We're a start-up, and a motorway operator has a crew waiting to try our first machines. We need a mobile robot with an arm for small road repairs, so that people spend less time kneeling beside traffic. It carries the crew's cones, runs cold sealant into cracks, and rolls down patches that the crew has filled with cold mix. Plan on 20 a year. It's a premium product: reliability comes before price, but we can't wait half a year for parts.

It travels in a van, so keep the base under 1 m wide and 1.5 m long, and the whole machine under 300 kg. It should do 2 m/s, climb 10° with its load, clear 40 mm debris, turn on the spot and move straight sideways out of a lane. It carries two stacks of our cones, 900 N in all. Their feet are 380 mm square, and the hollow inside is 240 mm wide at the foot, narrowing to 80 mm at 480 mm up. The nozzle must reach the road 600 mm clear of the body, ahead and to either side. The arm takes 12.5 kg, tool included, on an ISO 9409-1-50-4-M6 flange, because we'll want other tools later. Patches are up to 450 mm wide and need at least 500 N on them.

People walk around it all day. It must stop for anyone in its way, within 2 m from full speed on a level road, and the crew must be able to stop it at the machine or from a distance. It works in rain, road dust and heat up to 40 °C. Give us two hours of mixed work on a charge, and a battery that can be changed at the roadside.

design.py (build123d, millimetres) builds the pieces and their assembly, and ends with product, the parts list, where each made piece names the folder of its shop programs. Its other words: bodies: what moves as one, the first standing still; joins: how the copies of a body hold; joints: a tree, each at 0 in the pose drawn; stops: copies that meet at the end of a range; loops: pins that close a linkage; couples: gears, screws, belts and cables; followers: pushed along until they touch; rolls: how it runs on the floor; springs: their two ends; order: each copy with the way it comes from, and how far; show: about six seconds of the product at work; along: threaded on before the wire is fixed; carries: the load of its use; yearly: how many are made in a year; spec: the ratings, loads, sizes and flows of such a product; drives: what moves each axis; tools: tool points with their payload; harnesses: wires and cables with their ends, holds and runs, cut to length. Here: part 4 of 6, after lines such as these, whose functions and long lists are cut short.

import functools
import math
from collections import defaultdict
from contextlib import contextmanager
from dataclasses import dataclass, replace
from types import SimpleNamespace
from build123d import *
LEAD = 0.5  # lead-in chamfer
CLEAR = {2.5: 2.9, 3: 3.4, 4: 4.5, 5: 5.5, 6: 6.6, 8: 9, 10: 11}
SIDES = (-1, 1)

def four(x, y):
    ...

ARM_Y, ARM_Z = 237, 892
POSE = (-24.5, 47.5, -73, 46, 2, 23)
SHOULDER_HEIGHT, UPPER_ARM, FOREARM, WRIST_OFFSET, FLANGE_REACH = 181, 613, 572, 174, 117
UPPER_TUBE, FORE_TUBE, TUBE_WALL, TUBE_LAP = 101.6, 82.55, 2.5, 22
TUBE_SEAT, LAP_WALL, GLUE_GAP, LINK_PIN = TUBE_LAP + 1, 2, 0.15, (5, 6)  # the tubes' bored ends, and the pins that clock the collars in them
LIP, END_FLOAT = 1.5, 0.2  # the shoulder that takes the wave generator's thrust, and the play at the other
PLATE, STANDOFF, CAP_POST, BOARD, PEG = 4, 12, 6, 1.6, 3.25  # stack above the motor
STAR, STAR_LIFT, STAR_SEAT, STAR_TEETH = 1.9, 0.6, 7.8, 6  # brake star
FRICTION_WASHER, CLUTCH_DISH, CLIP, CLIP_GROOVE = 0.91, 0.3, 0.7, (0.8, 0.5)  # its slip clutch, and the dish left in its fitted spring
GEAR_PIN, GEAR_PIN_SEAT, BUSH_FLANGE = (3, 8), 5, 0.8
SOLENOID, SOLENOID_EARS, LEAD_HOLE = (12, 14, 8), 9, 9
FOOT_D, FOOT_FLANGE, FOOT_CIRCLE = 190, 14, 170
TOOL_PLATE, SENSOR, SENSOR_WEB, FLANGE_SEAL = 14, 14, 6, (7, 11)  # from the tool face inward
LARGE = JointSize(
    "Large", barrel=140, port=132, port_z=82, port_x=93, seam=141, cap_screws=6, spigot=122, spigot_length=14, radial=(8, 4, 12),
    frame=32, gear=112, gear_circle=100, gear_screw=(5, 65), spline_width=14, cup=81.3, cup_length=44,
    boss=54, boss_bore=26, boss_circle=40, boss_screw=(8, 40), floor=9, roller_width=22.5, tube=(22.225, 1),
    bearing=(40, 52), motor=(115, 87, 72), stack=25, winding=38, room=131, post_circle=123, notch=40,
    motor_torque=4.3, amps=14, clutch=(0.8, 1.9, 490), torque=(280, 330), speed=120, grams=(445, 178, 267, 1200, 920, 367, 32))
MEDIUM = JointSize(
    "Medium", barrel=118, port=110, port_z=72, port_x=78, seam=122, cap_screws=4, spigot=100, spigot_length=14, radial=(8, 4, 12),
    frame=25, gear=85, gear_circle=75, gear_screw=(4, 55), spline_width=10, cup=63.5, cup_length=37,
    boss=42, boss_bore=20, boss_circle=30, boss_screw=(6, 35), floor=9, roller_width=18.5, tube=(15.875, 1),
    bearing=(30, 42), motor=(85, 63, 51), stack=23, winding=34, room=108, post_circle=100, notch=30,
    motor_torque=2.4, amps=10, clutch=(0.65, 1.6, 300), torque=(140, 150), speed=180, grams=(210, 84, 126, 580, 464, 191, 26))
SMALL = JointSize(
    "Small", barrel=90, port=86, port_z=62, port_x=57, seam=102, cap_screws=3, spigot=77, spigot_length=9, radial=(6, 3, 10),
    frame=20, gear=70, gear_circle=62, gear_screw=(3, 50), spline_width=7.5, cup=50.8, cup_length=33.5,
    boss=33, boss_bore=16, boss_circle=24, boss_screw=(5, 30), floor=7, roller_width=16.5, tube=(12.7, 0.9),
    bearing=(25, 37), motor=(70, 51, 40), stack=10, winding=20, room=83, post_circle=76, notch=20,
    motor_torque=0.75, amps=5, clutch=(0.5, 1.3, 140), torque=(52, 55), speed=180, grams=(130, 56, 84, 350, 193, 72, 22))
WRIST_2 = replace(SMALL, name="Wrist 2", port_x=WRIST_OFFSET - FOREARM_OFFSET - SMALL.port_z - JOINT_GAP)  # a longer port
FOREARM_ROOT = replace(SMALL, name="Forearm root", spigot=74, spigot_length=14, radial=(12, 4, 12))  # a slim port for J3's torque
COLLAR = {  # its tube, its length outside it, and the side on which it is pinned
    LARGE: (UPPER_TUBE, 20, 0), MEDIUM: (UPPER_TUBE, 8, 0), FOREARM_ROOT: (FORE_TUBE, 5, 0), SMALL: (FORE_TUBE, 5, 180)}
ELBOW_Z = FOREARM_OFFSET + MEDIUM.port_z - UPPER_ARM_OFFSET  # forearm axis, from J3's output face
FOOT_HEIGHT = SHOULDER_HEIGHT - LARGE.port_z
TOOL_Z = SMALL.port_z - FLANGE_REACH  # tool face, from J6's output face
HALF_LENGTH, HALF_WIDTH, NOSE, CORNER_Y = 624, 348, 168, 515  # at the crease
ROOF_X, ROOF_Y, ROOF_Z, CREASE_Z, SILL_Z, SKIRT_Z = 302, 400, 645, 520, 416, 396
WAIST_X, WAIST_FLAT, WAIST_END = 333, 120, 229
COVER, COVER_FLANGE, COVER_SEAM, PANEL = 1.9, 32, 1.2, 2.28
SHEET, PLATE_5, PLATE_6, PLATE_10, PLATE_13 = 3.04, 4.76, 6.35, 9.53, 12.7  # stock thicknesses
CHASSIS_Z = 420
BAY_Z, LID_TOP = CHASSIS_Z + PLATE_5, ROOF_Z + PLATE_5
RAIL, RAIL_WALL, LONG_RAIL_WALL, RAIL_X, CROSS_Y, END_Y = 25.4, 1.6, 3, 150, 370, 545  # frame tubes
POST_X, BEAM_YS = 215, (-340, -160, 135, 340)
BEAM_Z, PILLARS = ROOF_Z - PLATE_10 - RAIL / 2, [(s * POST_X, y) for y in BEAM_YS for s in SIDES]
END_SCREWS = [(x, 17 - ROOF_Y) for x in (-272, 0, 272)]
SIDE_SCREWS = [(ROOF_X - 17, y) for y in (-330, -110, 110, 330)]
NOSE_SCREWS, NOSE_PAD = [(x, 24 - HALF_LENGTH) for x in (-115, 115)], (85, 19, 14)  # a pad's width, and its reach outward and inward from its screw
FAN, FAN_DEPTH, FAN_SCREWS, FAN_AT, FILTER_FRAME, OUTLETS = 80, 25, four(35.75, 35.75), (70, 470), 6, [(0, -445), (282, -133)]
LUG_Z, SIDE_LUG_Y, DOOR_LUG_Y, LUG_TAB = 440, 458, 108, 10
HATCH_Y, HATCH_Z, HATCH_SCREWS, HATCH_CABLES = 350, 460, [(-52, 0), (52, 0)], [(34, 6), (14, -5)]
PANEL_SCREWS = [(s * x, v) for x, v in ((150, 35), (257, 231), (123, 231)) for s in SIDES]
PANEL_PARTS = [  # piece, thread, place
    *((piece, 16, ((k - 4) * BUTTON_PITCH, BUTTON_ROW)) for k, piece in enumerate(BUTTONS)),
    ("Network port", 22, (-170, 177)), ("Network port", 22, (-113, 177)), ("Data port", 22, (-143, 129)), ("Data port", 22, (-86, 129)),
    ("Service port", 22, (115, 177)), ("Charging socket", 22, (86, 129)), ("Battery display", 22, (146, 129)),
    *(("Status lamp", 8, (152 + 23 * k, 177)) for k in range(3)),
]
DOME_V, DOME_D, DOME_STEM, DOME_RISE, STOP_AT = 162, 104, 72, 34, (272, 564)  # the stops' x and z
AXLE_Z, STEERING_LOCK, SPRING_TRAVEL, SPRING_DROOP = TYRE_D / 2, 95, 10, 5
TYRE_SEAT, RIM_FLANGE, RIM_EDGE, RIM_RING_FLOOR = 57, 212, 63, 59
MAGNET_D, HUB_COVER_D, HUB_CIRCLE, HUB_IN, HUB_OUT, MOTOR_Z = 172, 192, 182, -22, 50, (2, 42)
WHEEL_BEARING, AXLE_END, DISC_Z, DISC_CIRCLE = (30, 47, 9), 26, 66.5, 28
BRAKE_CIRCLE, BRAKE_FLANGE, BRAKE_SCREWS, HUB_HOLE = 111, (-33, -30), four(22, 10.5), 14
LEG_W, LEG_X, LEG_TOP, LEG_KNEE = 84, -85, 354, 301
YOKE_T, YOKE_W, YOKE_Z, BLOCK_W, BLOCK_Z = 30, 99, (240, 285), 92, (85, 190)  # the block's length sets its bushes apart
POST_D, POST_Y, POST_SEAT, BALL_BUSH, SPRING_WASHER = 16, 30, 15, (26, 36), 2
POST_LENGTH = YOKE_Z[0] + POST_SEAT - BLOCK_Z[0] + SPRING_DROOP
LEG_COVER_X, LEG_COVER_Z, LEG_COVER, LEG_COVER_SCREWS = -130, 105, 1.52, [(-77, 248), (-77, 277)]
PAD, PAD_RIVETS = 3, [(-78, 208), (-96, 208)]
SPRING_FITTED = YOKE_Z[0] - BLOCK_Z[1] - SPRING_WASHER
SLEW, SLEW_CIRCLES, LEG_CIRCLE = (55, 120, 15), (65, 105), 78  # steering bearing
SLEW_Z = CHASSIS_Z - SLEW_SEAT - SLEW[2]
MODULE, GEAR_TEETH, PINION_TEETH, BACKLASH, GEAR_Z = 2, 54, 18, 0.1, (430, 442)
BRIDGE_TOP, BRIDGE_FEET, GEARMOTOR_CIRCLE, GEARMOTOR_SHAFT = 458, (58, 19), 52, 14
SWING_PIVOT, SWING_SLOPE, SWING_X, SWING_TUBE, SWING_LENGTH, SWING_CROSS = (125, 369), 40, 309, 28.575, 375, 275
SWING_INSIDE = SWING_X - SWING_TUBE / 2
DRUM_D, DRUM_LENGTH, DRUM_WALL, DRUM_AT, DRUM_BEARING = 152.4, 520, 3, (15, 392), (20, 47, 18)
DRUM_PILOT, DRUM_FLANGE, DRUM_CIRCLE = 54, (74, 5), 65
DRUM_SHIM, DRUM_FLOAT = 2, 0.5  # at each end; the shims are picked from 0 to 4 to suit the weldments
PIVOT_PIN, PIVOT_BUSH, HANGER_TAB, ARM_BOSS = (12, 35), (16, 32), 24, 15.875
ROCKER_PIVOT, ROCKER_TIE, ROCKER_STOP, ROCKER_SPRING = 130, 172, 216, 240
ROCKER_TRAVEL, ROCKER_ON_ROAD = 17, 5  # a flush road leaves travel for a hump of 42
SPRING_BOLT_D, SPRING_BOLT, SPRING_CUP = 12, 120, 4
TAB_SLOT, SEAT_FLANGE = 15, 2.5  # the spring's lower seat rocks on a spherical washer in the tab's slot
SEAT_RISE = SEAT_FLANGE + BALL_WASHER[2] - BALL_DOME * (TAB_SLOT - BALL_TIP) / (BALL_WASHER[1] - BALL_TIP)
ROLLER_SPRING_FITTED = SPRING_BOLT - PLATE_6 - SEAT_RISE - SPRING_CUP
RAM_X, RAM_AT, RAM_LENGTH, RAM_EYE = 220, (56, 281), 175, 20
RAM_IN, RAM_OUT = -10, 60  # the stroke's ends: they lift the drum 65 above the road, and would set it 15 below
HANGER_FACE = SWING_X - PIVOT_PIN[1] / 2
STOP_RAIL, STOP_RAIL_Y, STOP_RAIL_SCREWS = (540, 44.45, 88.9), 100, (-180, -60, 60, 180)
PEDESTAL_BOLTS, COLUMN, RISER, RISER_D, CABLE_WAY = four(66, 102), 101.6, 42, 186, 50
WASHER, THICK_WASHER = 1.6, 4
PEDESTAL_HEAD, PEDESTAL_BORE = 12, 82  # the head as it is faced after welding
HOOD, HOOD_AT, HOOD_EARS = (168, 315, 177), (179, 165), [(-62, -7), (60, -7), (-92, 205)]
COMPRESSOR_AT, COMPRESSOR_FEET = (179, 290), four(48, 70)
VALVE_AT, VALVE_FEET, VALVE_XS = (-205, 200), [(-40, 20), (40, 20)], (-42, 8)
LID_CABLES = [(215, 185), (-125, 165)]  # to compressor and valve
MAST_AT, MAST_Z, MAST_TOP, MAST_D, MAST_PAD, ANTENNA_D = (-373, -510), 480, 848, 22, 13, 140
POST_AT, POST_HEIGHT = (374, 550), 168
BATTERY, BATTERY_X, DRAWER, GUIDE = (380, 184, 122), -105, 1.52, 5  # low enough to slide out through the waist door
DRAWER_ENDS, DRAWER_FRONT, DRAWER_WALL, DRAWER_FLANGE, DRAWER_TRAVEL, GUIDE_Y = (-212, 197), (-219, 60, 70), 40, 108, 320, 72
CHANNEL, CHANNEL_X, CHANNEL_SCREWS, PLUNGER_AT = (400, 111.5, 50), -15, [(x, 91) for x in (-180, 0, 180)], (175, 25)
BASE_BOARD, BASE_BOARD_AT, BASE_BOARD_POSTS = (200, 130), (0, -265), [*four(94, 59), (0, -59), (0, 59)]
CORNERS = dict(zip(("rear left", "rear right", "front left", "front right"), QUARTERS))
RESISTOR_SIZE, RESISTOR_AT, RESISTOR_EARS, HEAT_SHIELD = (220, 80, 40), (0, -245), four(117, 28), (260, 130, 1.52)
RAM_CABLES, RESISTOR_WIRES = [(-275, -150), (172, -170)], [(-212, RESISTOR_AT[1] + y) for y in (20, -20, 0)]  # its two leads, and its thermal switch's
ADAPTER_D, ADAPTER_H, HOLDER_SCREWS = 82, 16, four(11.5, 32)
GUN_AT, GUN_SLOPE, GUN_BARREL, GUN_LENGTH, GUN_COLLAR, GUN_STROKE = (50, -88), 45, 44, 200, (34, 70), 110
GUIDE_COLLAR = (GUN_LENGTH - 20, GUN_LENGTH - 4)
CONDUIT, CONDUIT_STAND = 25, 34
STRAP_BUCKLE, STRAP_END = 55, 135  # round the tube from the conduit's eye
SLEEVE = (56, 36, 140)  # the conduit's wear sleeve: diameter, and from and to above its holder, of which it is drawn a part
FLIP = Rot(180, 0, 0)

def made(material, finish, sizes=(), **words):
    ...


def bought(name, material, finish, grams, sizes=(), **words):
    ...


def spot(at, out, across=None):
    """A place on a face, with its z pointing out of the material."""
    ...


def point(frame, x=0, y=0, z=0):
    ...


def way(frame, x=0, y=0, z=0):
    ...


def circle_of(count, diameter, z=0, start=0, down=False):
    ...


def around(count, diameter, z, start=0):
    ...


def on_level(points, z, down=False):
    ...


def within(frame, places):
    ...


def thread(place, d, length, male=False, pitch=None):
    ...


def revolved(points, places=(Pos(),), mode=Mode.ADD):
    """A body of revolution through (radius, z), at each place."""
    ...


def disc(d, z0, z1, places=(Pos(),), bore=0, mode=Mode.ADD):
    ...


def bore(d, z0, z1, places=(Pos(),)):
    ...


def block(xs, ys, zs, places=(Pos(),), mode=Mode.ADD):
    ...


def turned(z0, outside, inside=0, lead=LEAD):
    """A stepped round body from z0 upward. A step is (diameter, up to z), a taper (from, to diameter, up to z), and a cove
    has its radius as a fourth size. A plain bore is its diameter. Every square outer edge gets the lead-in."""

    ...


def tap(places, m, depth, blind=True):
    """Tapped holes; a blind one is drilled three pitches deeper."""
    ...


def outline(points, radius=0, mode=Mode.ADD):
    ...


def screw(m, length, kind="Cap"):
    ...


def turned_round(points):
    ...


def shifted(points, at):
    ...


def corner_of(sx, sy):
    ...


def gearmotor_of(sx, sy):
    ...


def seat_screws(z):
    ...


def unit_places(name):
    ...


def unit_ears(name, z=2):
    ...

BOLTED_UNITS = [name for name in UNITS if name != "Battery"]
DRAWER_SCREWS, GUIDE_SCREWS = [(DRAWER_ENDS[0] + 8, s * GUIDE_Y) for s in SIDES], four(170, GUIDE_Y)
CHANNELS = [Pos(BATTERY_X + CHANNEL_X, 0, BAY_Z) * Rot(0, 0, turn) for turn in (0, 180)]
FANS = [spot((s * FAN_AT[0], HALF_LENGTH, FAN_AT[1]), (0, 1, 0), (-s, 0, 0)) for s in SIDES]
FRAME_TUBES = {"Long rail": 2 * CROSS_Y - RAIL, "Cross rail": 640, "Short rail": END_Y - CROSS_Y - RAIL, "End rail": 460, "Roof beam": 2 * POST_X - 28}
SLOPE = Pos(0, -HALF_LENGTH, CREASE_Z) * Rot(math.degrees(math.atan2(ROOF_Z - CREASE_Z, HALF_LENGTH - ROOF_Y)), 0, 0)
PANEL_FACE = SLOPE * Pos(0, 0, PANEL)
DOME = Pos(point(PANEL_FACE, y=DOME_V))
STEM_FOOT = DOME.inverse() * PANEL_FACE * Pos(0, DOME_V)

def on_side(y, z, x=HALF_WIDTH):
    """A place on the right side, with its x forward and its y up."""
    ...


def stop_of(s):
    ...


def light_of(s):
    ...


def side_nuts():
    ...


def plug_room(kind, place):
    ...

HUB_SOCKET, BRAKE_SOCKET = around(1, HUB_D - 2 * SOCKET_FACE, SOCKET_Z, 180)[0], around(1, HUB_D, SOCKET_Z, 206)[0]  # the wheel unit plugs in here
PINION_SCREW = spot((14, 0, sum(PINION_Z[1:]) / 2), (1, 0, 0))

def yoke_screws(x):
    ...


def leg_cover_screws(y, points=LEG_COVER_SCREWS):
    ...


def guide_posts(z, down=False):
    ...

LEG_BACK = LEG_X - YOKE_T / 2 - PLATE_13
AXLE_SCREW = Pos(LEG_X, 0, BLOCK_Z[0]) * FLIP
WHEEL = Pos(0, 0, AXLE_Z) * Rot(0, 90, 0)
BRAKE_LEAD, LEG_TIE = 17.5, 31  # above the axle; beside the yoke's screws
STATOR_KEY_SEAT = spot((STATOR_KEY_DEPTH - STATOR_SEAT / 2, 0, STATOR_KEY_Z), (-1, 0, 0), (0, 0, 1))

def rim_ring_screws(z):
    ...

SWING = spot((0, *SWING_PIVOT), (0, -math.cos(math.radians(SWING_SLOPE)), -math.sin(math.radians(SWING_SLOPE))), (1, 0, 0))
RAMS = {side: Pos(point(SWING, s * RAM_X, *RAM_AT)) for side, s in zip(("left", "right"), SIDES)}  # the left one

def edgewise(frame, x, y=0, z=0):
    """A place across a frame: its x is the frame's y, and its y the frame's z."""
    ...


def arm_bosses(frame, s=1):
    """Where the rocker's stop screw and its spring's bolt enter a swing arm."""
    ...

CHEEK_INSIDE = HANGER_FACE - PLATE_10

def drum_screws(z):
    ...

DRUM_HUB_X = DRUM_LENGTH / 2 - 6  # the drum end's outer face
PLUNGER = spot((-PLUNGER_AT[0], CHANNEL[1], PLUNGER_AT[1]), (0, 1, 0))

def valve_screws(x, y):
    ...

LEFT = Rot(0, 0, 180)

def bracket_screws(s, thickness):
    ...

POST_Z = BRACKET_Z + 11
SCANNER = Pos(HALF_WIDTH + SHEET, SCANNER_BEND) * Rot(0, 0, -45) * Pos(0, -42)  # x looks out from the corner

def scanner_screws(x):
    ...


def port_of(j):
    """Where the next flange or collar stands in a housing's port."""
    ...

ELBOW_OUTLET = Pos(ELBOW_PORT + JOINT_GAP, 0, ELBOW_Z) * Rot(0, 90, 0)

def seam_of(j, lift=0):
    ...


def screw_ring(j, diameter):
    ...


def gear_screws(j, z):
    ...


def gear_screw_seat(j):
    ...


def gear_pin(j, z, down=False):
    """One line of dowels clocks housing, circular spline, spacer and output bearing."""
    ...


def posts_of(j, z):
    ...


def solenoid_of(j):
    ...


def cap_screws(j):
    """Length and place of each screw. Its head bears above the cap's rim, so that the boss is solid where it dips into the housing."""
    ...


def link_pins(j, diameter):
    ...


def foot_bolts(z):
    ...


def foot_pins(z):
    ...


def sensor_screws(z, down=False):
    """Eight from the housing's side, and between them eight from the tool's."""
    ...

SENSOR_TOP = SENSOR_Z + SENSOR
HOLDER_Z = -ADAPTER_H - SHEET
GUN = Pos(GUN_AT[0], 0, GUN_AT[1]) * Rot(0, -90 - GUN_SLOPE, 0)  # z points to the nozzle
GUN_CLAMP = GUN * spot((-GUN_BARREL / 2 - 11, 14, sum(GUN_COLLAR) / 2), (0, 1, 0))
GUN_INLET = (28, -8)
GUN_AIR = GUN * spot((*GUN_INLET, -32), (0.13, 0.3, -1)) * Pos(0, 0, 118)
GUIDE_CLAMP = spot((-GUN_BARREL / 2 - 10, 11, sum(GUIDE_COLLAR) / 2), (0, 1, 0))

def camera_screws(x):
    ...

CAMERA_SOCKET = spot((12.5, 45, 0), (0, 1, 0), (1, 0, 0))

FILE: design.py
@bought("stereo depth camera 90 x 25 x 25, USB-C", "aluminium", "dark grey paint", 75)
def make_depth_camera():
    with BuildPart() as camera:
        block((0, 25), (-45, 45), (-12.5, 12.5))
        fillet(camera.edges().filter_by(Axis.Z), 5)
        bore(9, -12.5, -11.5, on_level([(12.5, y) for y in (-32, -14, 18, 32)], 0))
        plug_room("USB-C", CAMERA_SOCKET)
        tap(camera_screws(0), 3, 6)
    return camera.part


@made("PA12", "black plastic")
def make_gun_holder():
    (z0, z1), r = GUN_COLLAR, GUN_BARREL / 2
    with BuildPart() as holder:
        disc(ADAPTER_D, HOLDER_Z - 8, HOLDER_Z)
        with BuildSketch(Plane.XZ):
            outline([(-32, HOLDER_Z - 4), (32, HOLDER_Z - 4), (30, -110), (-6, -126), (-12, -70)], 3)
        extrude(amount=19, both=True)
        disc(GUN_BARREL + 10, z0, z1, [GUN])
        block((-r - 18, -r), (-14, 14), (z0 + 6, z1 - 6), [GUN])
        bore(84, -40, z0, [GUN])
        bore(GUN_BARREL + 0.2, z0, GUN_LENGTH, [GUN])
        block((-r - 20, 0), (-1, 1), (z0, z1), [GUN], Mode.SUBTRACT)  # the collar's slit
        bore(CLEAR[5], HOLDER_Z - 8, HOLDER_Z, on_level(HOLDER_SCREWS, 0))
        bore(CLEAR[5], -18, 0, [GUN_CLAMP])
        bore(6, -28, -18, [GUN_CLAMP])
    return holder.part


SEALANT_GUN = "pneumatic sealant gun, piston 40, 6 bar, with tail rod"


@bought(SEALANT_GUN, "PA6-GF30", "#2c2f33 plastic", 260)
def make_gun_head():
    with BuildPart() as head:
        turned(-38, [(20, -28), (80, GUN_COLLAR[0] - 1)], 8.1, lead=3)
        tap([Pos(*GUN_INLET, -28) * FLIP], 10, 8)
    return head.part


@bought(SEALANT_GUN, "aluminium", "#1c2a5c paint", 150)
def make_gun_barrel():
    with BuildPart() as barrel_tube:
        turned(GUN_COLLAR[0] - 1, [(GUN_BARREL, GUN_LENGTH), (16, 5, GUN_LENGTH + 52)], [(40, GUN_LENGTH - 5), (10, 3, GUN_LENGTH + 52)])
    return barrel_tube.part


@bought("air flow regulator with swivel stud M10 and push-in 6", "aluminium and brass", "nickel", 110)
def make_gun_regulator():
    with BuildPart() as regulator:
        revolved([(0, 0), (6, 0), (6, -14), (11, -16), (11, -72), (7, -74), (7, -108), (5, -110), (5, -118), (0, -118)], [GUN.inverse() * GUN_AIR])
        revolved([(0, -37), (7.5, -37), (7.5, -28), (5, -28), (5, -21), (0, -21)], [Pos(*GUN_INLET)])
        thread(Pos(*GUN_INLET, -21), 10, 7, male=True)
    return regulator.part


@bought(SEALANT_GUN, "steel", "steel", 110)
def make_gun_plunger():
    with BuildPart() as plunger:
        turned(-162, [(12, -38 - GUN_STROKE), (8, GUN_COLLAR[0] - 1), (39.8, GUN_COLLAR[0] + 7)])
    return plunger.part


@made("PA12", "black plastic")
def make_nozzle_guide():
    """Its finger runs in the crack ahead of the nozzle. It is clamped on, so that the gun can leave its holder to be filled."""
    (z0, z1), r = GUIDE_COLLAR, GUN_BARREL / 2
    with BuildPart() as guide:
        disc(GUN_BARREL + 7, z0, z1)
        block((-r - 17, -r), (-11, 11), (z0, z1))
        with BuildSketch(Plane.XZ):
            outline([(23, z0), (36, z0), (36, GUN_LENGTH + 28), (20, GUN_LENGTH + 70), (16, GUN_LENGTH + 68), (25, GUN_LENGTH + 26)], 1.5)
        extrude(amount=5, both=True)
        bore(GUN_BARREL + 0.2, z0, z1)
        block((-r - 18, 0), (-1, 1), (z0, z1), mode=Mode.SUBTRACT)
        bore(CLEAR[5], -12, 0, [GUIDE_CLAMP])
        bore(6, -22, -12, [GUIDE_CLAMP])
    return guide.part


def conduit_holder(d, width=24, buckle=0):
    with BuildPart() as holder:
        disc(d + 5, -width / 2, width / 2, bore=d - 0.04)
        block((d / 2 + 1, d / 2 + CONDUIT_STAND), (-9, 9), (-9, 9))
        eye = [Pos(d / 2 + CONDUIT_STAND, 0)]
        disc(CONDUIT + 12, -9, 9, eye)
        bore(CONDUIT, -9, 9, eye)
        if buckle:
            at = around(1, d + 4, 0, buckle)
            block((-width / 2, width / 2), (-13, 13), (-1, 4), at)
            disc(4, -width / 2 - 4, width / 2 + 4, [at[0] * spot((0, y, 3), (1, 0, 0)) for y in (-10, 10)])  # its two bars
            boss = [spot((d / 2 + 11, 9, 0), (0, 1, 0))]
            disc(11, 0, 4, boss)  # the head of the eye's clamp screw
            bore(4, 2, 4, boss)
    return holder.part


@bought("conduit holder 25 with flared wear sleeve and strap clamp for a 102 tube", "PA6", "black plastic", 120)
def make_upper_arm_strap():
    (d, start, end), neck, eye = SLEEVE, CONDUIT / 2 + 1.5, [Pos(UPPER_TUBE / 2 + CONDUIT_STAND, 0)]
    with BuildPart() as strap:
        add(conduit_holder(UPPER_TUBE))
        block((-12, 12), (-9, 9), (-0.5, 2.5), around(1, UPPER_TUBE + 4, 0, STRAP_END))  # the strap's lapped end
        revolved([(neck, 9), (neck + 1.5, 9), (neck + 3.5, start), (d / 2, start + 16), (d / 2, end - 5), (d / 2 - 0.7, end), (d / 2 - 1.5, end), (d / 2 - 1.5, start + 30), (neck + 2, start)],
                 eye)
        for z in range(start + 20, end - 10, 24):  # ribs
            disc(d + 3, z, z + 4, eye, d - 1)
    return strap.part


@bought("conduit holder 25 with strap clamp for an 83 tube", "PA6", "black plastic", 40)
def make_forearm_strap():
    return conduit_holder(FORE_TUBE, buckle=STRAP_BUCKLE)


@bought("conduit holder 25 with strap clamp for an 82 flange", "PA6", "black plastic", 28)
def make_flange_strap():
    return conduit_holder(ADAPTER_D, 8)


@bought("conduit holder 25 with strap clamp for a 186 tube", "PA6", "black plastic", 62)
def make_riser_strap():
    return conduit_holder(RISER_D)


@bought("plain strap clamp for an 83 tube", "PA6", "black plastic", 20)
def make_spare_strap():
    with BuildPart() as strap:
        disc(FORE_TUBE + 5, -12, 12, bore=FORE_TUBE - 0.04)
        block((FORE_TUBE / 2 + 1, FORE_TUBE / 2 + 7), (-9, 9), (-9, 9))
    return strap.part


# ================================================================ putting it together

PLACES, BODIES = defaultdict(list), defaultdict(list, base=[])
JOINS, JOINTS, COUPLES, DRIVES, STOPS, SPRINGS, LOOPS, FOLLOWERS, HARNESSES = [], [], [], [], [], [], [], [], []
BENCHES = [[]]  # the order of assembly, and the groups being built beside it
ABOVE, BELOW = (0, 0, 1), (0, 0, -1)


def copy_of(piece, body, place):
    PLACES[piece].append(place)
    BODIES[body].append(f"{piece}-{len(PLACES[piece])}")
    return BODIES[body][-1]


def step(names, comes=None, travel=200, **words):
    BENCHES[-1].append({"put": names, **({"from": list(comes), "travel": travel} if comes and BENCHES[-1] else {}), **words})


def put(piece, body, place, comes=ABOVE, travel=200, **joins):
    """One copy, brought along a direction of its own frame; press=, glue= or weld= name what it is joined to."""
    name = copy_of(piece, body, place)
    step([name], way(place, *comes), travel)
    for kind, others in joins.items():
        JOINS.extend([name, other, kind] for other in ([others] if isinstance(others, str) else others))
    return name


def fasten(piece, body, places, travel=None, approach=None, **joins):
    """Screws, pins or nuts, each along its own axis; parallel ones go in at one step."""
    sets = defaultdict(list)
    for place in places:
        sets[tuple(round(v, 4) + 0 for v in way(place, z=1))].append(copy_of(piece, body, place))
    for comes, names in sets.items():
        travel = travel or int(piece.rpartition("x")[2]) + 25
        step(names, path=[[v * travel for v in comes], approach]) if approach else step(names, comes, travel)
        JOINS.extend([name, other, kind] for kind, other in joins.items() for name in names)
    return [name for names in sets.values() for name in names]


def put_unit(parts, place, comes=ABOVE, travel=200):
    """The parts of one bought unit, each as (piece, body)."""
    names = [copy_of(piece, body, place) for piece, body in parts]
    step(names, way(place, *comes), travel)
    return names


@contextmanager
def group(name, comes=None, travel=200):
    """What is built aside first, and then brought in as one."""
    BENCHES.append([])
    yield
    steps = BENCHES.pop()
    BENCHES[-1].append({"group": name, "steps": steps})
    step(["@" + name], comes, travel)


def joint(name, on, moves, frame, span=None, kind="hinge", **words):
    JOINTS.append({"name": name, "type": kind, "on": on, "moves": moves, "at": point(frame), "axis": way(frame, z=1), **({"range": list(span)} if span else {}), **words})


def drive(name, by, rated, peak, speed, brake=False):
    DRIVES.append({"joint": name, "by": by, "rated": rated, "peak": peak, "speed": speed, "brake": brake})


# ---- the arm's chain: each joint's housing, and its output flange
FOOT = Pos(0, ARM_Y, ARM_Z + FOOT_HEIGHT)
J1 = FOOT * Rot(0, 0, POSE[0])
J2_OUT = J1 * port_of(LARGE)
J2 = J2_OUT * Rot(0, 0, 90 + POSE[1])
J3 = J2 * Pos(UPPER_ARM, 0, LARGE.port_z - MEDIUM.port_z) * Rot(0, 0, 180)
J3_OUT = J3 * Rot(0, 0, 180 + POSE[2])
J4 = J3_OUT * Pos(FOREARM, 0, ELBOW_Z + SMALL.port_z) * Rot(0, 180, 0)
J4_OUT = J4 * Rot(0, 0, 180 - POSE[3])
J5 = J4_OUT * port_of(WRIST_2).inverse()
J5_OUT = J5 * Rot(0, 0, 90 - POSE[4])
J6 = J5_OUT * port_of(SMALL).inverse()
J6_OUT = J6 * Rot(0, 0, 90 + POSE[5])
TOOL = J6_OUT * Pos(0, 0, TOOL_Z)
ARM_JOINTS = {  # size, housing's frame and body, flange's frame and body, range about the controller's zero
    "J1": (LARGE, J1, "shoulder", FOOT, "base", 360),
    "J2": (LARGE, J2, "upper arm", J2_OUT, "shoulder", 360),
    "J3": (MEDIUM, J3, "upper arm", J3_OUT, "forearm", 160),  # the joint turns 360 each way, but the links meet
    "J4": (SMALL, J4, "forearm", J4_OUT, "wrist 1", 360),
    "J5": (SMALL, J5, "wrist 1", J5_OUT, "wrist 2", 360),
    "J6": (SMALL, J6, "wrist 2", J6_OUT, "tool", 360),
}
STRAPS = [  # piece, body and place of each conduit holder
    ("Upper arm strap", "upper arm", J2 * Pos(176, 0, LARGE.port_z) * Rot(0, 90, 0) * Rot(0, 0, 52)),
    ("Forearm strap", "forearm", J3_OUT * Pos(225, 0, ELBOW_Z) * Rot(0, 90, 0) * Rot(0, 0, 95)),
    ("Spare strap", "forearm", J3_OUT * Pos(335, 0, ELBOW_Z) * Rot(0, 90, 0) * Rot(0, 0, 200)),
    ("Flange strap", "tool", TOOL * Pos(0, 0, -4.5) * Rot(0, 0, 170)),
    ("Riser strap", "base", Pos(0, ARM_Y, ARM_Z - RISER / 2) * Rot(0, 0, 200)),
]
HOUSINGS, JOINT_PARTS = {}, {}


def build_joint(name):
    j, at, body, out_at, out_body, limit = ARM_JOINTS[name]
    rotor_body, size = f"{name} rotor", j.name
    rings = [(f"{size} rotor bearing outer", body), (f"{size} rotor bearing inner", rotor_body)]
    HOUSINGS[name] = housing = put(f"{WRIST_2.name if name == 'J5' else size} housing", body, at)
    stator = put(f"{size} stator", body, at, glue=housing)  # a press fit would let go as the aluminium warms
    with group(f"{name} rotor", way(at, z=1)):
        shaft = put(f"{size} rotor shaft", rotor_body, at)
        put(f"{size} rotor seal", rotor_body, at * Pos(0, 0, j.shaft_start + LEAD), BELOW, 20, press=shaft)
        rotor = put(f"{size} rotor", rotor_body, at, BELOW, glue=shaft)
        front, rear = put_unit(rings, at * Pos(0, 0, j.shoulder + LIP), BELOW), put_unit(rings, at * Pos(0, 0, j.rear_bearing_z))
    with group(f"{name} bearing plate", way(at, z=1)):
        put(f"{size} bearing plate", body, at)
        fasten("Lead grommet", body, [at * Pos(*j.lead_hole, j.plate_top)], 20)
        solenoid = put("Brake solenoid", body, at * solenoid_of(j))
        fasten(screw(2.5, 5), body, within(at * solenoid_of(j), circle_of(2, 2 * SOLENOID_EARS, 1.2)))
    JOINS.extend([[front[1], shaft, "press"], [rear[1], shaft, "press"], [front[0], housing, "glue"]])  # the rear bearing floats in its plate
    fasten("Board standoff", body, within(at, posts_of(j, j.plate_top)), 80)
    clutch = [put(f"{size} {piece}", f"{name} star" if piece == "brake star" else rotor_body, at * Pos(0, 0, z)) for piece, z in
              (("friction washer", j.star_z - FRICTION_WASHER), ("brake star", j.star_z), ("friction washer", j.star_z + STAR), ("clutch spring", j.spring_z))]
    put(f"{size} clutch clip", rotor_body, at * Pos(0, 0, j.clip_z), snap=shaft)
    put(f"{size} motor encoder ring", rotor_body, at, glue=shaft)
    generator = put(f"{size} wave generator", rotor_body, at, BELOW, glue=shaft)  # retaining compound
    set_pins = lambda places, owner: fasten("Gear pin", body, [at * place * Pos(0, 0, -GEAR_PIN_SEAT) for place in places], 90, press=owner)
    set_pins(gear_pin(j, j.shoulder, down=True), housing)
    put(f"{size} circular spline", body, at, BELOW)
    with group(f"{name} spacer", way(at, z=-1)):
        ring = put(f"{size} gear spacer", body, at * Pos(0, 0, j.roller_width))
        set_pins(gear_pin(j, j.shoulder - j.spline_width) + gear_pin(j, j.roller_width, down=True), ring)
    cup = put(f"{size} flexspline", out_body, out_at, BELOW)
    put_unit([(f"{size} output bearing outer", body)], at, BELOW)
    BENCHES[-1][-1]["put"].append(copy_of(f"{size} output bearing inner", out_body, out_at))
    fasten(screw(*j.gear_screw), body, within(at, gear_screws(j, gear_screw_seat(j))))
    with group(f"{name} output", way(at, z=-1)):
        flange = put(f"{size} output flange", out_body, out_at)
        liner = put(f"{size} cable tube", out_body, out_at * Pos(0, 0, -j.floor), glue=flange)
    fasten(screw(*j.boss_screw), out_body, within(out_at, circle_of(8, j.boss_circle, -j.floor, down=True)))
    put(f"{size} output encoder ring", out_body, out_at, glue=liner)
    fasten(f"{size} edge bush", out_body, within(out_at, [Pos(0, 0, j.board_z - 2.5), Pos(0, 0, -j.floor) * FLIP]), 40, press=liner)
    board = put(f"{size} joint board", body, at * Pos(0, 0, j.board_z))
    fasten("Cap standoff", body, within(at, posts_of(j, j.board_z + BOARD)), 60)
    in_port = at * spot((j.pocket_floor, -j.tie_side, j.port_z + 8), (1, 0, 0), BELOW)  # takes the pull and twist off the bus plug
    mount = put("Tie mount", body, in_port, travel=60, glue=housing)
    JOINT_PARTS[name] = SimpleNamespace(board=board, stator=stator, solenoid=solenoid, flange=flange, mount=(mount, in_port))
    zero = {"J1": POSE[0], "J2": POSE[1], "J3": POSE[2], "J4": -POSE[3], "J5": -POSE[4], "J6": POSE[5]}[name]
    housing_turns = name in ("J1", "J2")
    joint(name, *((out_body, body) if housing_turns else (body, out_body)), at, (-limit - zero, limit - zero))
    joint(rotor_body, body, rotor_body, at * Pos(0, 0, j.stack_z))
    joint(f"{name} slip clutch", rotor_body, f"{name} star", at * Pos(0, 0, j.star_z), holds_by=[clutch[2], clutch[1]])
    COUPLES.append({"follows": rotor_body, "drive": name, "ratio": 100 if housing_turns else -100, "between": [generator, cup], "unit": True})
    drive(name, [stator, rotor], *j.torque, j.speed, brake=True)


def close_port(j, body, frame, owner):
    """The screw ring of a port, and the band that is stretched over it."""
    fasten(screw(*j.radial[1:], "Countersunk"), body, within(frame, screw_ring(j, j.groove - 0.4)))
    band = copy_of(f"{j.name} band", body, frame)
    step([band], in_place="opened")
    JOINS.append([band, owner, "press"])


def build_link(piece, body, first, first_at, second, second_at, comes):
    with group(piece.lower(), comes, 60):
        collar = put(f"{first.name} collar", body, first_at)
        link = put(piece, body, first_at * Pos(0, 0, COLLAR[first][1]), glue=collar)
        for holder, _, place in (strap for strap in STRAPS if strap[1] == body):
            put(holder, body, place, travel=450, clamp=link)
        far_collar = put(f"{second.name} collar", body, second_at, BELOW, glue=link)
        for j, at, owner in ((first, first_at, collar), (second, second_at, far_collar)):  # while the glue is wet
            fasten("Link pin", body, within(at, link_pins(j, COLLAR[j][0] - 2 * LINK_PIN[1] - 0.2)), 20, press=owner)


def fit_arm():
    foot = put("Arm foot", "base", FOOT)
    fasten("Foot washer", "base", within(FOOT, foot_bolts(FOOT_FLANGE - FOOT_HEIGHT)), 95)
    fasten(screw(8, 70), "base", within(FOOT, foot_bolts(FOOT_FLANGE - FOOT_HEIGHT + WASHER)))
    with group("J1", ABOVE, 60):
        build_joint("J1")
    close_port(LARGE, "base", FOOT, foot)
    with group("J2", way(J2, z=1), 60):
        build_joint("J2")
    close_port(LARGE, "shoulder", J2_OUT, HOUSINGS["J1"])
    build_link("Upper arm tube", "upper arm", LARGE, J2 * port_of(LARGE), MEDIUM, J3 * port_of(MEDIUM), way(J2, x=1))
    close_port(LARGE, "upper arm", J2 * port_of(LARGE), HOUSINGS["J2"])
    with group("J3", way(J2, x=1), 60):
        build_joint("J3")
    close_port(MEDIUM, "upper arm", J3 * port_of(MEDIUM), HOUSINGS["J3"])
    close_port(MEDIUM, "forearm", J3_OUT, elbow := put("Elbow", "forearm", J3_OUT, BELOW, 60))
    build_link("Forearm tube", "forearm", FOREARM_ROOT, J3_OUT * ELBOW_OUTLET, SMALL, J4 * port_of(SMALL), way(J3_OUT, x=1))
    close_port(FOREARM_ROOT, "forearm", J3_OUT * ELBOW_OUTLET, elbow)
    for name, size in (("J4", SMALL), ("J5", WRIST_2), ("J6", SMALL)):
        at, body = ARM_JOINTS[name][1:3]
        with group(name, way(at, x=-1), 60):
            build_joint(name)
        close_port(SMALL, body, at * port_of(size), HOUSINGS[name])
    with group("tool flange", way(J6, z=-1), 60):
        housing = put("Sensor housing", "tool", J6_OUT)
        put("Flange sensor", "tool", J6_OUT, BELOW)
        fasten(screw(4, 12), "tool", within(J6_OUT, sensor_screws(SENSOR_TOP + SENSOR_WEB)))
        flange = put("Tool flange", "tool", J6_OUT, BELOW)
        fasten(screw(4, 20, "Countersunk"), "tool", within(J6_OUT, sensor_screws(TOOL_Z + 0.3, down=True)))
        put("Flange seal", "tool", TOOL, BELOW, 30, press=flange)
    close_port(SMALL, "tool", J6_OUT, housing)
    for name, (j, at, body, *_) in ARM_JOINTS.items():
        put(f"{j.name} cap gasket", body, at * Location(seam_of(j)), travel=40, glue=HOUSINGS[name])
        put(f"{j.name} cap", body, at, travel=60)
        for length, head in cap_screws(j):
            fasten(screw(3, length), body, [at * head])


ENDS = (Pos(), LEFT)  # rear and right, then front and left
DRAWER_AT = Pos(BATTERY_X, 0, BAY_Z + GUIDE)
SHIELD = Pos(*RESISTOR_AT, CHASSIS_Z - STANDOFF) * FLIP
RESISTOR = SHIELD * Pos(0, 0, HEAT_SHIELD[2] + STANDOFF)
BAY_MOUNTS = []  # the tie mounts that the wiring asks for
GROMMETS = {}  # those that grip a cable, by their place
RAM_FORK = (-RAM_EYE / 2 - 0.4 - PLATE_5, RAM_EYE / 2 + 0.4)


def across(piece, y, z):
    return edgewise(Pos(), -FRAME_TUBES[piece] / 2, y, z)


def fit_grommet(piece, key, place):
    GROMMETS[key] = {"by": fasten(piece, "base", [place], 20)[0], "at": point(place, z=-PLATE_5 / 2), "along": way(place, z=1)}


def weld_frame():
    chassis = put("Chassis plate", "base", Pos(0, 0, CHASSIS_Z))
    under = CHASSIS_Z - RAIL / 2
    for s in SIDES:
        put("Cross rail", "base", across("Cross rail", s * CROSS_Y, under), (0, -1, 0), weld=chassis)
        put("End rail", "base", across("End rail", s * END_Y, under), (0, -1, 0), weld=chassis)
    for s in SIDES:
        for piece, y, ends in (("Long rail", -CROSS_Y, ("Cross rail-1", "Cross rail-2")), ("Short rail", -END_Y, ("End rail-1", "Cross rail-1")),
                               ("Short rail", CROSS_Y, ("Cross rail-2", "End rail-2"))):
            put(piece, "base", Pos(s * RAIL_X, y + RAIL / 2, under) * Rot(-90, 0, 0), (0, 1, 0), weld=[chassis, *ends])
        put("Swing hanger", "base", edgewise(Pos(), s * (HANGER_FACE - PLATE_10 / 2) - PLATE_10 / 2, *SWING_PIVOT), (0, -1, 0), weld=chassis)
    for at in RAMS.values():
        for x in RAM_FORK:
            put("Ram hanger", "base", edgewise(at, x, 0, RAM_LENGTH), (0, -1, 0), weld=chassis)
    for end in ENDS:
        for piece, x, y in (("Corner lug", HALF_WIDTH, SIDE_LUG_Y), ("Door lug", WAIST_X, DOOR_LUG_Y)):
            for s in SIDES:
                put(piece, "base", end * on_side(s * y, LUG_Z, x - COVER - PLATE_5), (0, 1, 0), weld=chassis)
    for at in RAM_CABLES + RESISTOR_WIRES:
        fit_grommet("Floor grommet", at, Pos(*at, BAY_Z))
    fasten("Pillar", "base", on_level(PILLARS, BAY_Z), 40)
    fasten(screw(8, 20), "base", on_level(PILLARS, CHASSIS_Z, down=True))
    for at in on_level(OUTLETS, CHASSIS_Z, down=True):
        put("Air filter", "base", at, travel=20)
        fasten(screw(4, 10, "Button"), "base", within(at, on_level(FAN_SCREWS, FILTER_FRAME)))


def build_wheel(name, at):
    fixed, wheel = f"{name} axle", f"{name} wheel"
    rings = [("Wheel bearing outer", wheel), ("Wheel bearing inner", fixed)]
    axle = put("Axle", fixed, at)
    put("Stator key", fixed, at * STATOR_KEY_SEAT, travel=30)
    stator = put("Hub stator", fixed, at, glue=axle)

    def fit_cover(piece, z, side):
        """Its bearing is pressed into the warmed cover with retaining compound, and then slides onto the axle.
        The inner one is bonded there and locates the wheel; the outer one floats."""
        with group(f"{name} {piece.lower()}", way(at, z=side)):
            cover = put(piece, wheel, at)
            outer, inner = put_unit(rings, at * Pos(0, 0, z - WHEEL_BEARING[2]), (0, 0, -side))
        JOINS.extend([[outer, cover, "press"]] + [[inner, axle, "glue"]] * (side < 0))
        return cover

    covers = [fit_cover("Inner hub cover", HUB_IN, -1)]
    with group(f"{name} rim", way(at, z=1)):
        rim = put("Rim", wheel, at)
        magnets = put("Hub magnet ring", wheel, at, glue=rim)
    covers.append(fit_cover("Outer hub cover", HUB_OUT, 1))
    fasten(screw(4, 12), wheel, within(at, circle_of(6, HUB_CIRCLE, HUB_OUT + 4) + circle_of(6, HUB_CIRCLE, HUB_IN - 4, down=True)))
    put("Tyre", wheel, at, press=rim)
    put("Rim ring", wheel, at)
    fasten(screw(4, 16), wheel, within(at, rim_ring_screws(RIM_RING_FLOOR)))
    put("Axle seal", wheel, at * Pos(0, 0, -40), BELOW, press=covers[0])
    put("Wheel brake disc", wheel, at, BELOW)
    fasten(screw(5, 10), wheel, within(at, circle_of(6, BRAKE_CIRCLE, BRAKE_FLANGE[0], down=True)))
    put("Wheel brake", fixed, at, BELOW)
    put("Hub plug", wheel, at * Pos(0, 0, DISC_Z - 1), travel=30, press=covers[1])
    put("Wheel disc", wheel, at * Pos(0, 0, DISC_Z))
    fasten(screw(4, 10), wheel, within(at, circle_of(6, DISC_CIRCLE, DISC_Z + PANEL)))
    joint(wheel, fixed, wheel, at)
    drive(wheel, [stator, magnets], 32, 70, 900, brake=True)

def fit_corner(name):
    sx, sy = CORNERS[name]
    at, motor_at, leg, fixed, pinion_body = corner_of(sx, sy), gearmotor_of(sx, sy), f"{name} leg", f"{name} axle", f"{name} pinion"
    steering, springing = f"{name} steering", f"{name} springing"
    joint(steering, "base", leg, at * Pos(0, 0, CHASSIS_Z), (-STEERING_LOCK, STEERING_LOCK))
    joint(springing, leg, fixed, at * Pos(LEG_X, 0, AXLE_Z), (-SPRING_DROOP, SPRING_TRAVEL), "slide")
    put("Steering seat", "base", at, BELOW, glue="Chassis plate-1")
    fasten(screw(6, 16, "Button"), "base", within(at, seat_screws(BAY_Z)))
    put_unit([("Steering bearing outer", "base"), ("Steering bearing inner", leg)], at * Pos(0, 0, SLEW_Z), BELOW)
    fasten(screw(5, 20), "base", within(at, circle_of(6, SLEW_CIRCLES[1], SLEW_Z + 5.4, down=True)))
    put("Steering hub", leg, at, BELOW)
    fasten("Wheel socket", leg, [at * HUB_SOCKET], 40)
    fasten("Brake socket", leg, [at * BRAKE_SOCKET], 40)
    gear = put("Steering gear", leg, Pos(at.position) * Rot(0, 0, -90 * sy), travel=260)
    fasten(screw(5, 60), leg, within(at, circle_of(6, SLEW_CIRCLES[0], GEAR_Z[1])))
    with group(f"{name} steering motor", ABOVE):
        mesh = Rot(0, 0, 90 * sy + 180 / PINION_TEETH)
        motor, shaft = put_unit([("Steering motor", "base")], motor_at)[0], copy_of("Steering motor shaft", pinion_body, Pos(motor_at.position) * mesh)
        BENCHES[-1][-1]["put"].append(shaft)
        put("Motor bridge", "base", motor_at, BELOW)
        fasten(screw(5, 12), "base", within(motor_at, circle_of(4, GEARMOTOR_CIRCLE, -SHEET, 45, down=True)))
        pinion_at = Pos(point(motor_at, z=-BRIDGE_TOP)) * mesh
        pinion = put("Steering pinion", pinion_body, pinion_at, BELOW)
        fasten(screw(4, 5, "Set"), pinion_body, [pinion_at * PINION_SCREW])
    fasten(screw(5, 8), "base", within(motor_at, on_level(four(*BRIDGE_FEET), BAY_Z + SHEET - BRIDGE_TOP)))  # their play sets the backlash
    joint(pinion_body, "base", pinion_body, motor_at)
    COUPLES.append({"follows": pinion_body, "drive": steering, "ratio": -GEAR_TEETH / PINION_TEETH, "between": [pinion, gear]})
    drive(steering, [motor, shaft], 40, 65, 180)
    put("Leg", leg, at, BELOW)
    fasten(screw(8, 25), leg, within(at, circle_of(4, LEG_CIRCLE, LEG_TOP - PLATE_13, 45, down=True)))
    with group(f"{name} sprung wheel", BELOW, 320):
        build_wheel(name, at * WHEEL)
        with group(f"{name} springing", way(at, x=-1), 80):
            yoke = put("Yoke", leg, at)
            buffer = fasten("Bump stop", leg, [at * Pos(LEG_X, 0, YOKE_Z[0]) * FLIP], 60)[0]
            for place in within(at, guide_posts(BLOCK_Z[1] + SPRING_WASHER)):
                SPRINGS.append({"copy": put("Wheel spring", leg, place, BELOW), "from": [leg, point(place, z=SPRING_FITTED)], "to": [fixed, point(place)]})
            with group(f"{name} axle block", BELOW):
                slider = put("Axle block", fixed, at)
                fasten("Guide bush", fixed, within(at, guide_posts(BLOCK_Z[1] - 0.5) + guide_posts(BLOCK_Z[0] + 0.5, down=True)), 60, glue=slider)
                fasten("Spring washer", fixed, within(at, guide_posts(BLOCK_Z[1])), 20)
                put("Brake wire bush", fixed, at * WHEEL * Pos(-BRAKE_LEAD, 0, LEG_X - YOKE_T / 2 - 0.5) * FLIP, travel=40, glue=slider)
            posts = fasten("Guide post", leg, within(at, guide_posts(YOKE_Z[0] + POST_SEAT - POST_LENGTH, down=True)), POST_LENGTH + 10)
        fasten(screw(8, 70), fixed, [at * AXLE_SCREW])
        fasten(screw(5, 40), fixed, within(at * WHEEL, on_level(BRAKE_SCREWS, LEG_X - YOKE_T / 2, down=True)))
    fasten(screw(8, 25), leg, within(at, yoke_screws(LEG_BACK)))
    STOPS.extend([{"joint": springing, "at": SPRING_TRAVEL, "between": [slider, buffer]}, {"joint": springing, "at": -SPRING_DROOP, "between": [slider, posts[0]]}])


def fit_roller():
    drum_at, rocker_at, arm_at = SWING * Pos(0, *DRUM_AT), SWING * Pos(0, 0, ROCKER_PIVOT), lambda s: SWING * Pos(s * SWING_X, 0)
    outward = lambda frame, s, x: frame * spot((s * x, 0, 0), (s, 0, 0), (0, 1, 0))
    pivots = lambda frame: [outward(frame, s, HANGER_FACE + PIVOT_PIN[1]) for s in SIDES]

    def pin_ram(body, z, side, drop):
        for s, at in zip(SIDES, RAMS.values()):
            fasten(screw(8, 45), body, [outward(at * Pos(0, 0, z), side * s, -RAM_FORK[0])], 150)
            fasten("Lock nut", body, [outward(at * Pos(0, 0, z), -side * s, -RAM_FORK[0])], 20, [0, 200, -drop])

    rams = {side: put_unit([("Ram housing", f"{side} ram"), ("Ram rod", f"{side} ram rod")], at, BELOW) for side, at in RAMS.items()}
    pin_ram("base", RAM_LENGTH, 1, 20)
    with group("swing frame", BELOW, 400):
        cross = put("Swing cross tube", "swing frame", edgewise(SWING, -SWING_INSIDE, 0, SWING_CROSS))
        for x in (s * RAM_X + cheek for s in SIDES for cheek in RAM_FORK):
            put("Ram lug", "swing frame", edgewise(SWING, x), (1, 0, 0), weld=cross)
        arms = [put("Swing arm", "swing frame", arm_at(s) * Pos(0, 0, -20), (s, 0, 0), weld=cross) for s in SIDES]
        for s, arm in zip(SIDES, arms):
            for place in arm_bosses(arm_at(s), s):
                put("Arm boss", "swing frame", place * FLIP, BELOW, 40, weld=arm)
        for s, arm in zip(SIDES, arms):
            fasten("Swing bush", "swing frame", [outward(frame, s, SWING_X) for frame in (SWING, rocker_at)], 60, press=arm)
            fasten("Swing arm plug", "swing frame", within(arm_at(s), [Pos(0, 0, -20) * FLIP, Pos(0, 0, SWING_LENGTH)]), 20, press=arm)
        with group("rocker", way(SWING, y=1)):
            tie_tube, cheeks, tabs = put("Rocker tube", "rocker", edgewise(SWING, -CHEEK_INSIDE, 0, ROCKER_TIE)), [], []
            for s in SIDES:
                cheeks.append(put("Drum cheek", "rocker", edgewise(SWING, s * (HANGER_FACE - PLATE_10 / 2) - PLATE_10 / 2), (0, 0, s), weld=tie_tube))
                tabs.append(put("Spring tab", "rocker", arm_at(s) * Pos(0, SWING_TUBE / 2, ROCKER_SPRING) * Rot(-90, 0, 0), (s, 0, 0), weld=cheeks[-1]))
            with group("drum", way(SWING, z=1)):
                drum, ends = put("Drum", "drum", edgewise(drum_at, -DRUM_LENGTH / 2)), [outward(drum_at, s, DRUM_HUB_X) for s in SIDES]
                for end in ends:
                    put("Drum end", "drum", end * Pos(0, 0, -PLATE_5), weld=drum)
                for end in ends:
                    hub = put("Drum hub", "drum", end)
                    fasten(screw(4, 10), "drum", within(end, drum_screws(DRUM_FLANGE[1])))
                    JOINS.append([put_unit([("Drum bearing outer", "drum"), ("Drum bearing inner", "rocker")], end)[0], hub, "press"])
                    with group(f"drum stub {1 + ends.index(end)}", way(end, z=1), 40):
                        put("Drum stub", "rocker", end)
                        put("Drum shim", "rocker", end * Pos(0, 0, DRUM_BEARING[2] + DRUM_FLOAT), BELOW, 40)
            fasten("Drum washer", "rocker", [outward(drum_at, s, HANGER_FACE) for s in SIDES], 20)
            fasten(screw(10, 25), "rocker", [outward(drum_at, s, HANGER_FACE + WASHER) for s in SIDES])
        fasten("Swing pin", "rocker", pivots(rocker_at), 70)
        for s, name, tab in zip(SIDES, RAMS, tabs):
            side, top = arm_bosses(arm_at(s), s)
            stop, foot, slider = fasten(screw(10, 40), "swing frame", [side])[0], top * Pos(0, 0, PLATE_6 + SEAT_RISE), f"{name} spring seat"
            FOLLOWERS.append({"joint": slider, "between": [put("Spherical washer", slider, foot * Pos(0, 0, -SEAT_FLANGE)), tab], "toward": -1})
            put("Spring seat", slider, foot)
            joint(slider, "swing frame", slider, foot, (0, 36), "slide")
            SPRINGS.append({"copy": put("Roller spring", slider, foot), "from": ["swing frame", point(foot, z=ROLLER_SPRING_FITTED)], "to": [slider, point(foot)]})
            put("Spring cup", "swing frame", top * Pos(0, 0, SPRING_BOLT))
            fasten("Spring bolt", "swing frame", [top * Pos(0, 0, SPRING_BOLT)], 120)
    fasten("Swing pin", "base", pivots(SWING), 70)
    pin_ram("swing frame", 0, -1, 0)
    joint("roller swing", "base", "swing frame", edgewise(SWING, 0), (-2.3, 14))
    joint("roller springing", "swing frame", "rocker", outward(rocker_at, -1, 0), (0, ROCKER_TRAVEL))
    joint("roller", "rocker", "drum", edgewise(drum_at, 0))
    STOPS.extend([{"joint": "roller springing", "at": 0, "between": [tabs[1], arms[1]]}, {"joint": "roller springing", "at": ROCKER_TRAVEL, "between": [cheeks[1], stop]}])
    for side, at in RAMS.items():
        joint(f"{side} ram pivot", "base", f"{side} ram rod", edgewise(at, 0, 0, RAM_LENGTH), (-2, 10.5))
        joint(f"{side} roller lift", f"{side} ram rod", f"{side} ram", at * Pos(0, 0, 100) * FLIP, (RAM_IN, RAM_OUT), "slide")
        LOOPS.append({"between": [f"{side} ram", "swing frame"], "at": point(at), "axis": [1, 0, 0]})
        drive(f"{side} roller lift", rams[side][::-1], 750, 750, 6, brake=True)  # no brake: its screw locks itself


def fit_electronics():
    for name in BOLTED_UNITS:
        for place in unit_places(name):
            put(name, "base", place, travel=250)
            fasten(screw(4, 6), "base", within(place, unit_ears(name)), 250)
    step(BAY_MOUNTS, ABOVE, 240)
    board_at = Pos(*BASE_BOARD_AT, BAY_Z)
    fasten("Bay standoff", "base", within(board_at, on_level(BASE_BOARD_POSTS, 0)), 250)
    put("Base board", "base", board_at * Pos(0, 0, STANDOFF), travel=250)
    fasten(screw(3, 6), "base", within(board_at, on_level(BASE_BOARD_POSTS, STANDOFF + BOARD)), 250)
    for _, y in DRAWER_SCREWS:
        put("Drawer guide", "base", Pos(BATTERY_X, y, BAY_Z), travel=250)
    fasten(screw(4, 10, "Countersunk"), "base", within(DRAWER_AT, on_level(GUIDE_SCREWS, -0.3)), 250)
    with group("stop channel", ABOVE, 250):
        fasten("Plunger nut", "base", behind([CHANNELS[0] * PLUNGER], PANEL), 20, press=put("Drawer channel", "base", CHANNELS[0]))
    put("Drawer channel", "base", CHANNELS[1], travel=250)
    fasten(screw(4, 6, "Button"), "base", [place for at in CHANNELS for place in within(at, on_level(CHANNEL_SCREWS, PANEL))], 250)
    fasten("Resistor standoff", "base", within(SHIELD, on_level(RESISTOR_EARS, -STANDOFF)), 90)
    put("Heat shield", "base", SHIELD, travel=40)
    fasten("Resistor standoff", "base", within(SHIELD, on_level(RESISTOR_EARS, HEAT_SHIELD[2])), 90)
    put("Brake resistor", "base", RESISTOR, travel=40)
    fasten(screw(4, 8), "base", within(RESISTOR, on_level(RESISTOR_EARS, 2)))


def fit_battery():
    """Through the left waist door, as it is changed in service."""
    with group("battery", (-1, 0, 0), 480):
        drawer = put("Battery drawer", "base", DRAWER_AT)
        put("Battery pad", "base", DRAWER_AT * Pos(0, BATTERY[1] / 2, DRAWER_WALL - 9), (0, -1, 0), 30, glue=drawer)
        battery = put("Battery", "base", unit_places("Battery")[0])
        step([strap := copy_of("Battery strap", "base", DRAWER_AT)], in_place="tied")
        JOINS.extend([[strap, battery, "tie"], [strap, drawer, "tie"]])
    fasten(screw(5, 12), "base", within(DRAWER_AT, on_level(DRAWER_SCREWS, DRAWER)), 60, [-150, 0, 0])
    fasten("Drawer plunger", "base", [CHANNELS[0] * PLUNGER], 45, [-150, 0, 0])


def fit_roof():
    with group("roof frame", ABOVE):
        roof = put("Roof frame", "base", Pos(0, 0, ROOF_Z - PLATE_10))
        for y in BEAM_YS:
            put("Roof beam", "base", across("Roof beam", y, BEAM_Z), (0, -1, 0), weld=roof)
    fasten(screw(8, 25, "Countersunk"), "base", on_level(PILLARS, ROOF_Z - 0.2))


def fit_lid():
    valves = Pos(*VALVE_AT, LID_TOP)
    with group("lid", ABOVE):
        put("Lid", "base", Pos(0, 0, ROOF_Z))
        fasten("Grommet", "base", on_level(LID_CABLES, LID_TOP), 20)  # shut with mastic once the leads are through
        rail_at = edgewise(Pos(), -STOP_RAIL[0] / 2, STOP_RAIL_Y, LID_TOP + STOP_RAIL[2] / 2)
        rail = put("Stop rail", "base", rail_at, (0, 1, 0))
        fasten("Rail plug", "base", [rail_at * FLIP, rail_at * Pos(0, 0, STOP_RAIL[0])], 40, press=rail)
        fasten(screw(4, 10), "base", on_level([(x, STOP_RAIL_Y) for x in STOP_RAIL_SCREWS], ROOF_Z, down=True))
        put("Compressor", "base", Pos(*COMPRESSOR_AT, LID_TOP))
        fasten(screw(4, 6), "base", on_level(shifted(COMPRESSOR_FEET, COMPRESSOR_AT), LID_TOP + 2))
        put("Valve bracket", "base", valves)
        fasten(screw(4, 8), "base", within(valves, on_level(VALVE_FEET, SHEET)))
        for piece, x in zip(("Air regulator", "Air valve"), VALVE_XS):
            put(piece, "base", valves * Pos(x, 0))
            fasten(screw(4, 8), "base", within(valves, valve_screws(x, SHEET)))
    fasten(button(10), "base", on_level(turned_round(END_SCREWS), LID_TOP))
    with group("pedestal", ABOVE, 300):
        base = put("Pedestal base", "base", Pos(0, ARM_Y, LID_TOP))
        column = put("Pedestal column", "base", Pos(0, ARM_Y, LID_TOP + PLATE_13), weld=base)
        head = put("Pedestal head", "base", Pos(0, ARM_Y, ARM_Z - RISER - PEDESTAL_HEAD), weld=column)
        fasten("Foot pin", "base", within(Pos(0, ARM_Y), foot_pins(ARM_Z - RISER - 10)), 30, press=head)
    fasten("Pedestal washer", "base", on_level(shifted(PEDESTAL_BOLTS, (0, ARM_Y)), LID_TOP + PLATE_13), 50)
    fasten(screw(8, 30), "base", on_level(shifted(PEDESTAL_BOLTS, (0, ARM_Y)), LID_TOP + PLATE_13 + THICK_WASHER))
    riser = put("Arm riser", "base", Pos(0, ARM_Y, ARM_Z - RISER))
    put(*STRAPS[4], clamp=riser)
    fasten("Foot pin", "base", within(Pos(0, ARM_Y), foot_pins(ARM_Z - 10)), 30, press=riser)


def behind(places, thickness=COVER):
    return [place * Pos(0, 0, -thickness) * FLIP for place in places]


def button(length):
    return screw(5, length, "Button")


def fit_panel(cover):
    fasten("Clinch nut", "base", behind(within(SLOPE, on_level(PANEL_SCREWS, 0))), 20, press=cover)
    put("Panel", "base", SLOPE)
    fasten(button(8), "base", within(PANEL_FACE, on_level(PANEL_SCREWS, 0)))
    for s in SIDES:
        put_unit([("Stop button body", "base"), ("Stop button head", "base")], stop_of(s))
    fasten("Panel nut 22", "base", behind(map(stop_of, SIDES)), 40)
    for piece, d, at in PANEL_PARTS:
        parts = put_unit([("Button body", "base")] * piece.endswith("button") + [(piece, "base")], PANEL_FACE * Pos(*at))
        JOINS.extend([lens_cap, parts[0], "press"] for lens_cap in parts[1:])
        fasten(f"Panel nut {d}", "base", behind([PANEL_FACE * Pos(*at)], PANEL), 40)
    with group("dome stem", way(DOME, z=1)):
        stem = put("Dome stem", "base", DOME)
        fasten("Threaded insert", "base", within(DOME * STEM_FOOT, circle_of(2, 48, down=True)), 20, press=stem)
    fasten(screw(5, 12), "base", within(SLOPE * Pos(0, DOME_V), circle_of(2, 48, down=True)))
    put("Radio dongle", "base", PLACES["Service port"][0], travel=40, press="Service port-1")
    put("Dome aerial", "base", DOME * Pos(0, 0, DOME_RISE), glue=stem)


def fit_fans():
    """They blow filtered air through the bay and out under its floor: 80 m3/h carry 300 W with a rise of 11 K."""
    for at in FANS:
        put("Bay fan", "base", at * Pos(0, 0, -COVER), BELOW, 60)
        put("Air filter", "base", at, travel=20)
        fasten(screw(4, 16, "Button"), "base", within(at, on_level(FAN_SCREWS, FILTER_FRAME)))


def fit_end_covers():
    for name, quarter in CORNERS.items():
        at, leg, side = corner_of(*quarter), f"{name} leg", YOKE_W / 2 + LEG_COVER
        with group(f"{name} leg cover", way(at, x=-1), 80):
            put("Leg cover", leg, at)
            for s in SIDES:
                put("Rubbing pad", leg, at * Pos(0, s * (YOKE_W - PAD) / 2 + PAD / 2) * Rot(90, 0, 0), (1, 0, 0), 40)
            fasten("Pad rivet", leg, within(at, leg_cover_screws(side, PAD_RIVETS)), 20)
        fasten(screw(4, 6, "Button"), leg, within(at, leg_cover_screws(side)))
    for end, piece in zip(ENDS, ("Rear cover", "Front cover")):
        with group(piece.lower(), way(end, y=-1), 300):
            cover = put(piece, "base", end)
            fasten("Clinch nut", "base", behind(within(end, on_level(END_SCREWS, ROOF_Z))), 20, press=cover)
            for s in SIDES:
                put("Light strip", "base", end * light_of(s), glue=cover)
            if piece == "Rear cover":
                fit_panel(cover)
            else:
                fit_fans()
        for at in NOSE_SCREWS:
            put("Nose pad", "base", end * Pos(*at, CHASSIS_Z - COVER - PLATE_10), BELOW, 20)
        fasten(button(16), "base", within(end, on_level(NOSE_SCREWS, CHASSIS_Z - COVER - PLATE_10, down=True)))


def fit_side_covers():
    for end, side in zip(ENDS, ("right", "left")):
        with group(f"{side} cover", way(end, x=1), 150):
            cover = put("Side cover", "base", end)
            fasten("Clinch nut", "base", behind(within(end, on_level(SIDE_SCREWS, ROOF_Z) + side_nuts())), 20, press=cover)
        fasten(button(10), "base", within(end, on_level(SIDE_SCREWS, LID_TOP)))
        fasten(button(8), "base", [end * on_side(s * SIDE_LUG_Y, LUG_Z) for s in SIDES])
        for s in SIDES:
            at, cables = end * on_side(s * HATCH_Y, HATCH_Z), 2 if s < 0 else int(side == "left")  # a scanner's two, or the antenna's
            put("Cable hatch" if cables else "Blank hatch", "base", at)
            fasten(button(10), "base", within(at, on_level(HATCH_SCREWS, PLATE_5)))
            for k, hole in enumerate(HATCH_CABLES if cables else ()):
                fit_grommet("Hatch grommet" if k < cables else "Blind grommet", (side, s, k), at * Pos(*hole, PLATE_5))
    foot = put("Mast foot", "base", Pos(), (-1, 0, 0))
    fasten(button(20), "base", within(LEFT, bracket_screws(1, MAST_PAD)))
    put("Mast", "base", Pos(*MAST_AT), glue=foot)
    put_unit([("Antenna base", "base"), ("Antenna radome", "base")], Pos(*MAST_AT, MAST_TOP))
    put("Post bracket", "base", Pos(), (1, 0, 0))
    fasten(button(12), "base", bracket_screws(1, PLATE_5))
    for end, name in zip(ENDS, ("rear", "front")):  # on opposite corners they see all round
        with group(f"{name} scanner", way(end, x=1), 150):
            put("Scanner bracket", "base", end)
            with group(f"guarded {name} scanner", way(end * SCANNER, x=1)):
                put("Scanner guard", "base", end * SCANNER)
                put_unit([("Scanner body", "base"), ("Scanner window", "base")], end * SCANNER, (1, 0, 0))
            fasten(screw(4, 10), "base", within(end * SCANNER, scanner_screws(-SHEET)), 12)
        fasten(button(10), "base", within(end, bracket_screws(-1, SHEET)))
    put("Front post", "base", Pos(*POST_AT, POST_Z))
    fasten(screw(8, 16), "base", behind([Pos(*POST_AT, POST_Z)], PLATE_5))


def fit_doors():
    for end, side in zip(ENDS, ("right", "left")):
        with group(f"{side} door", way(end, x=1)):
            put("Door seal", "base", end, (-1, 0, 0), 40, glue=put("Waist door", "base", end))
        fasten(button(8), "base", [end * on_side(s * DOOR_LUG_Y, LUG_Z, WAIST_X) for s in SIDES])


def fit_hood():
    step([copy_of("Compressor hood", "base", Pos(*HOOD_AT, LID_TOP))], path=[[0, 0, 20], [12, 0, 0], [0, 0, 260]])
    fasten(screw(4, 8), "base", on_level(shifted(HOOD_EARS, HOOD_AT), LID_TOP + 4))
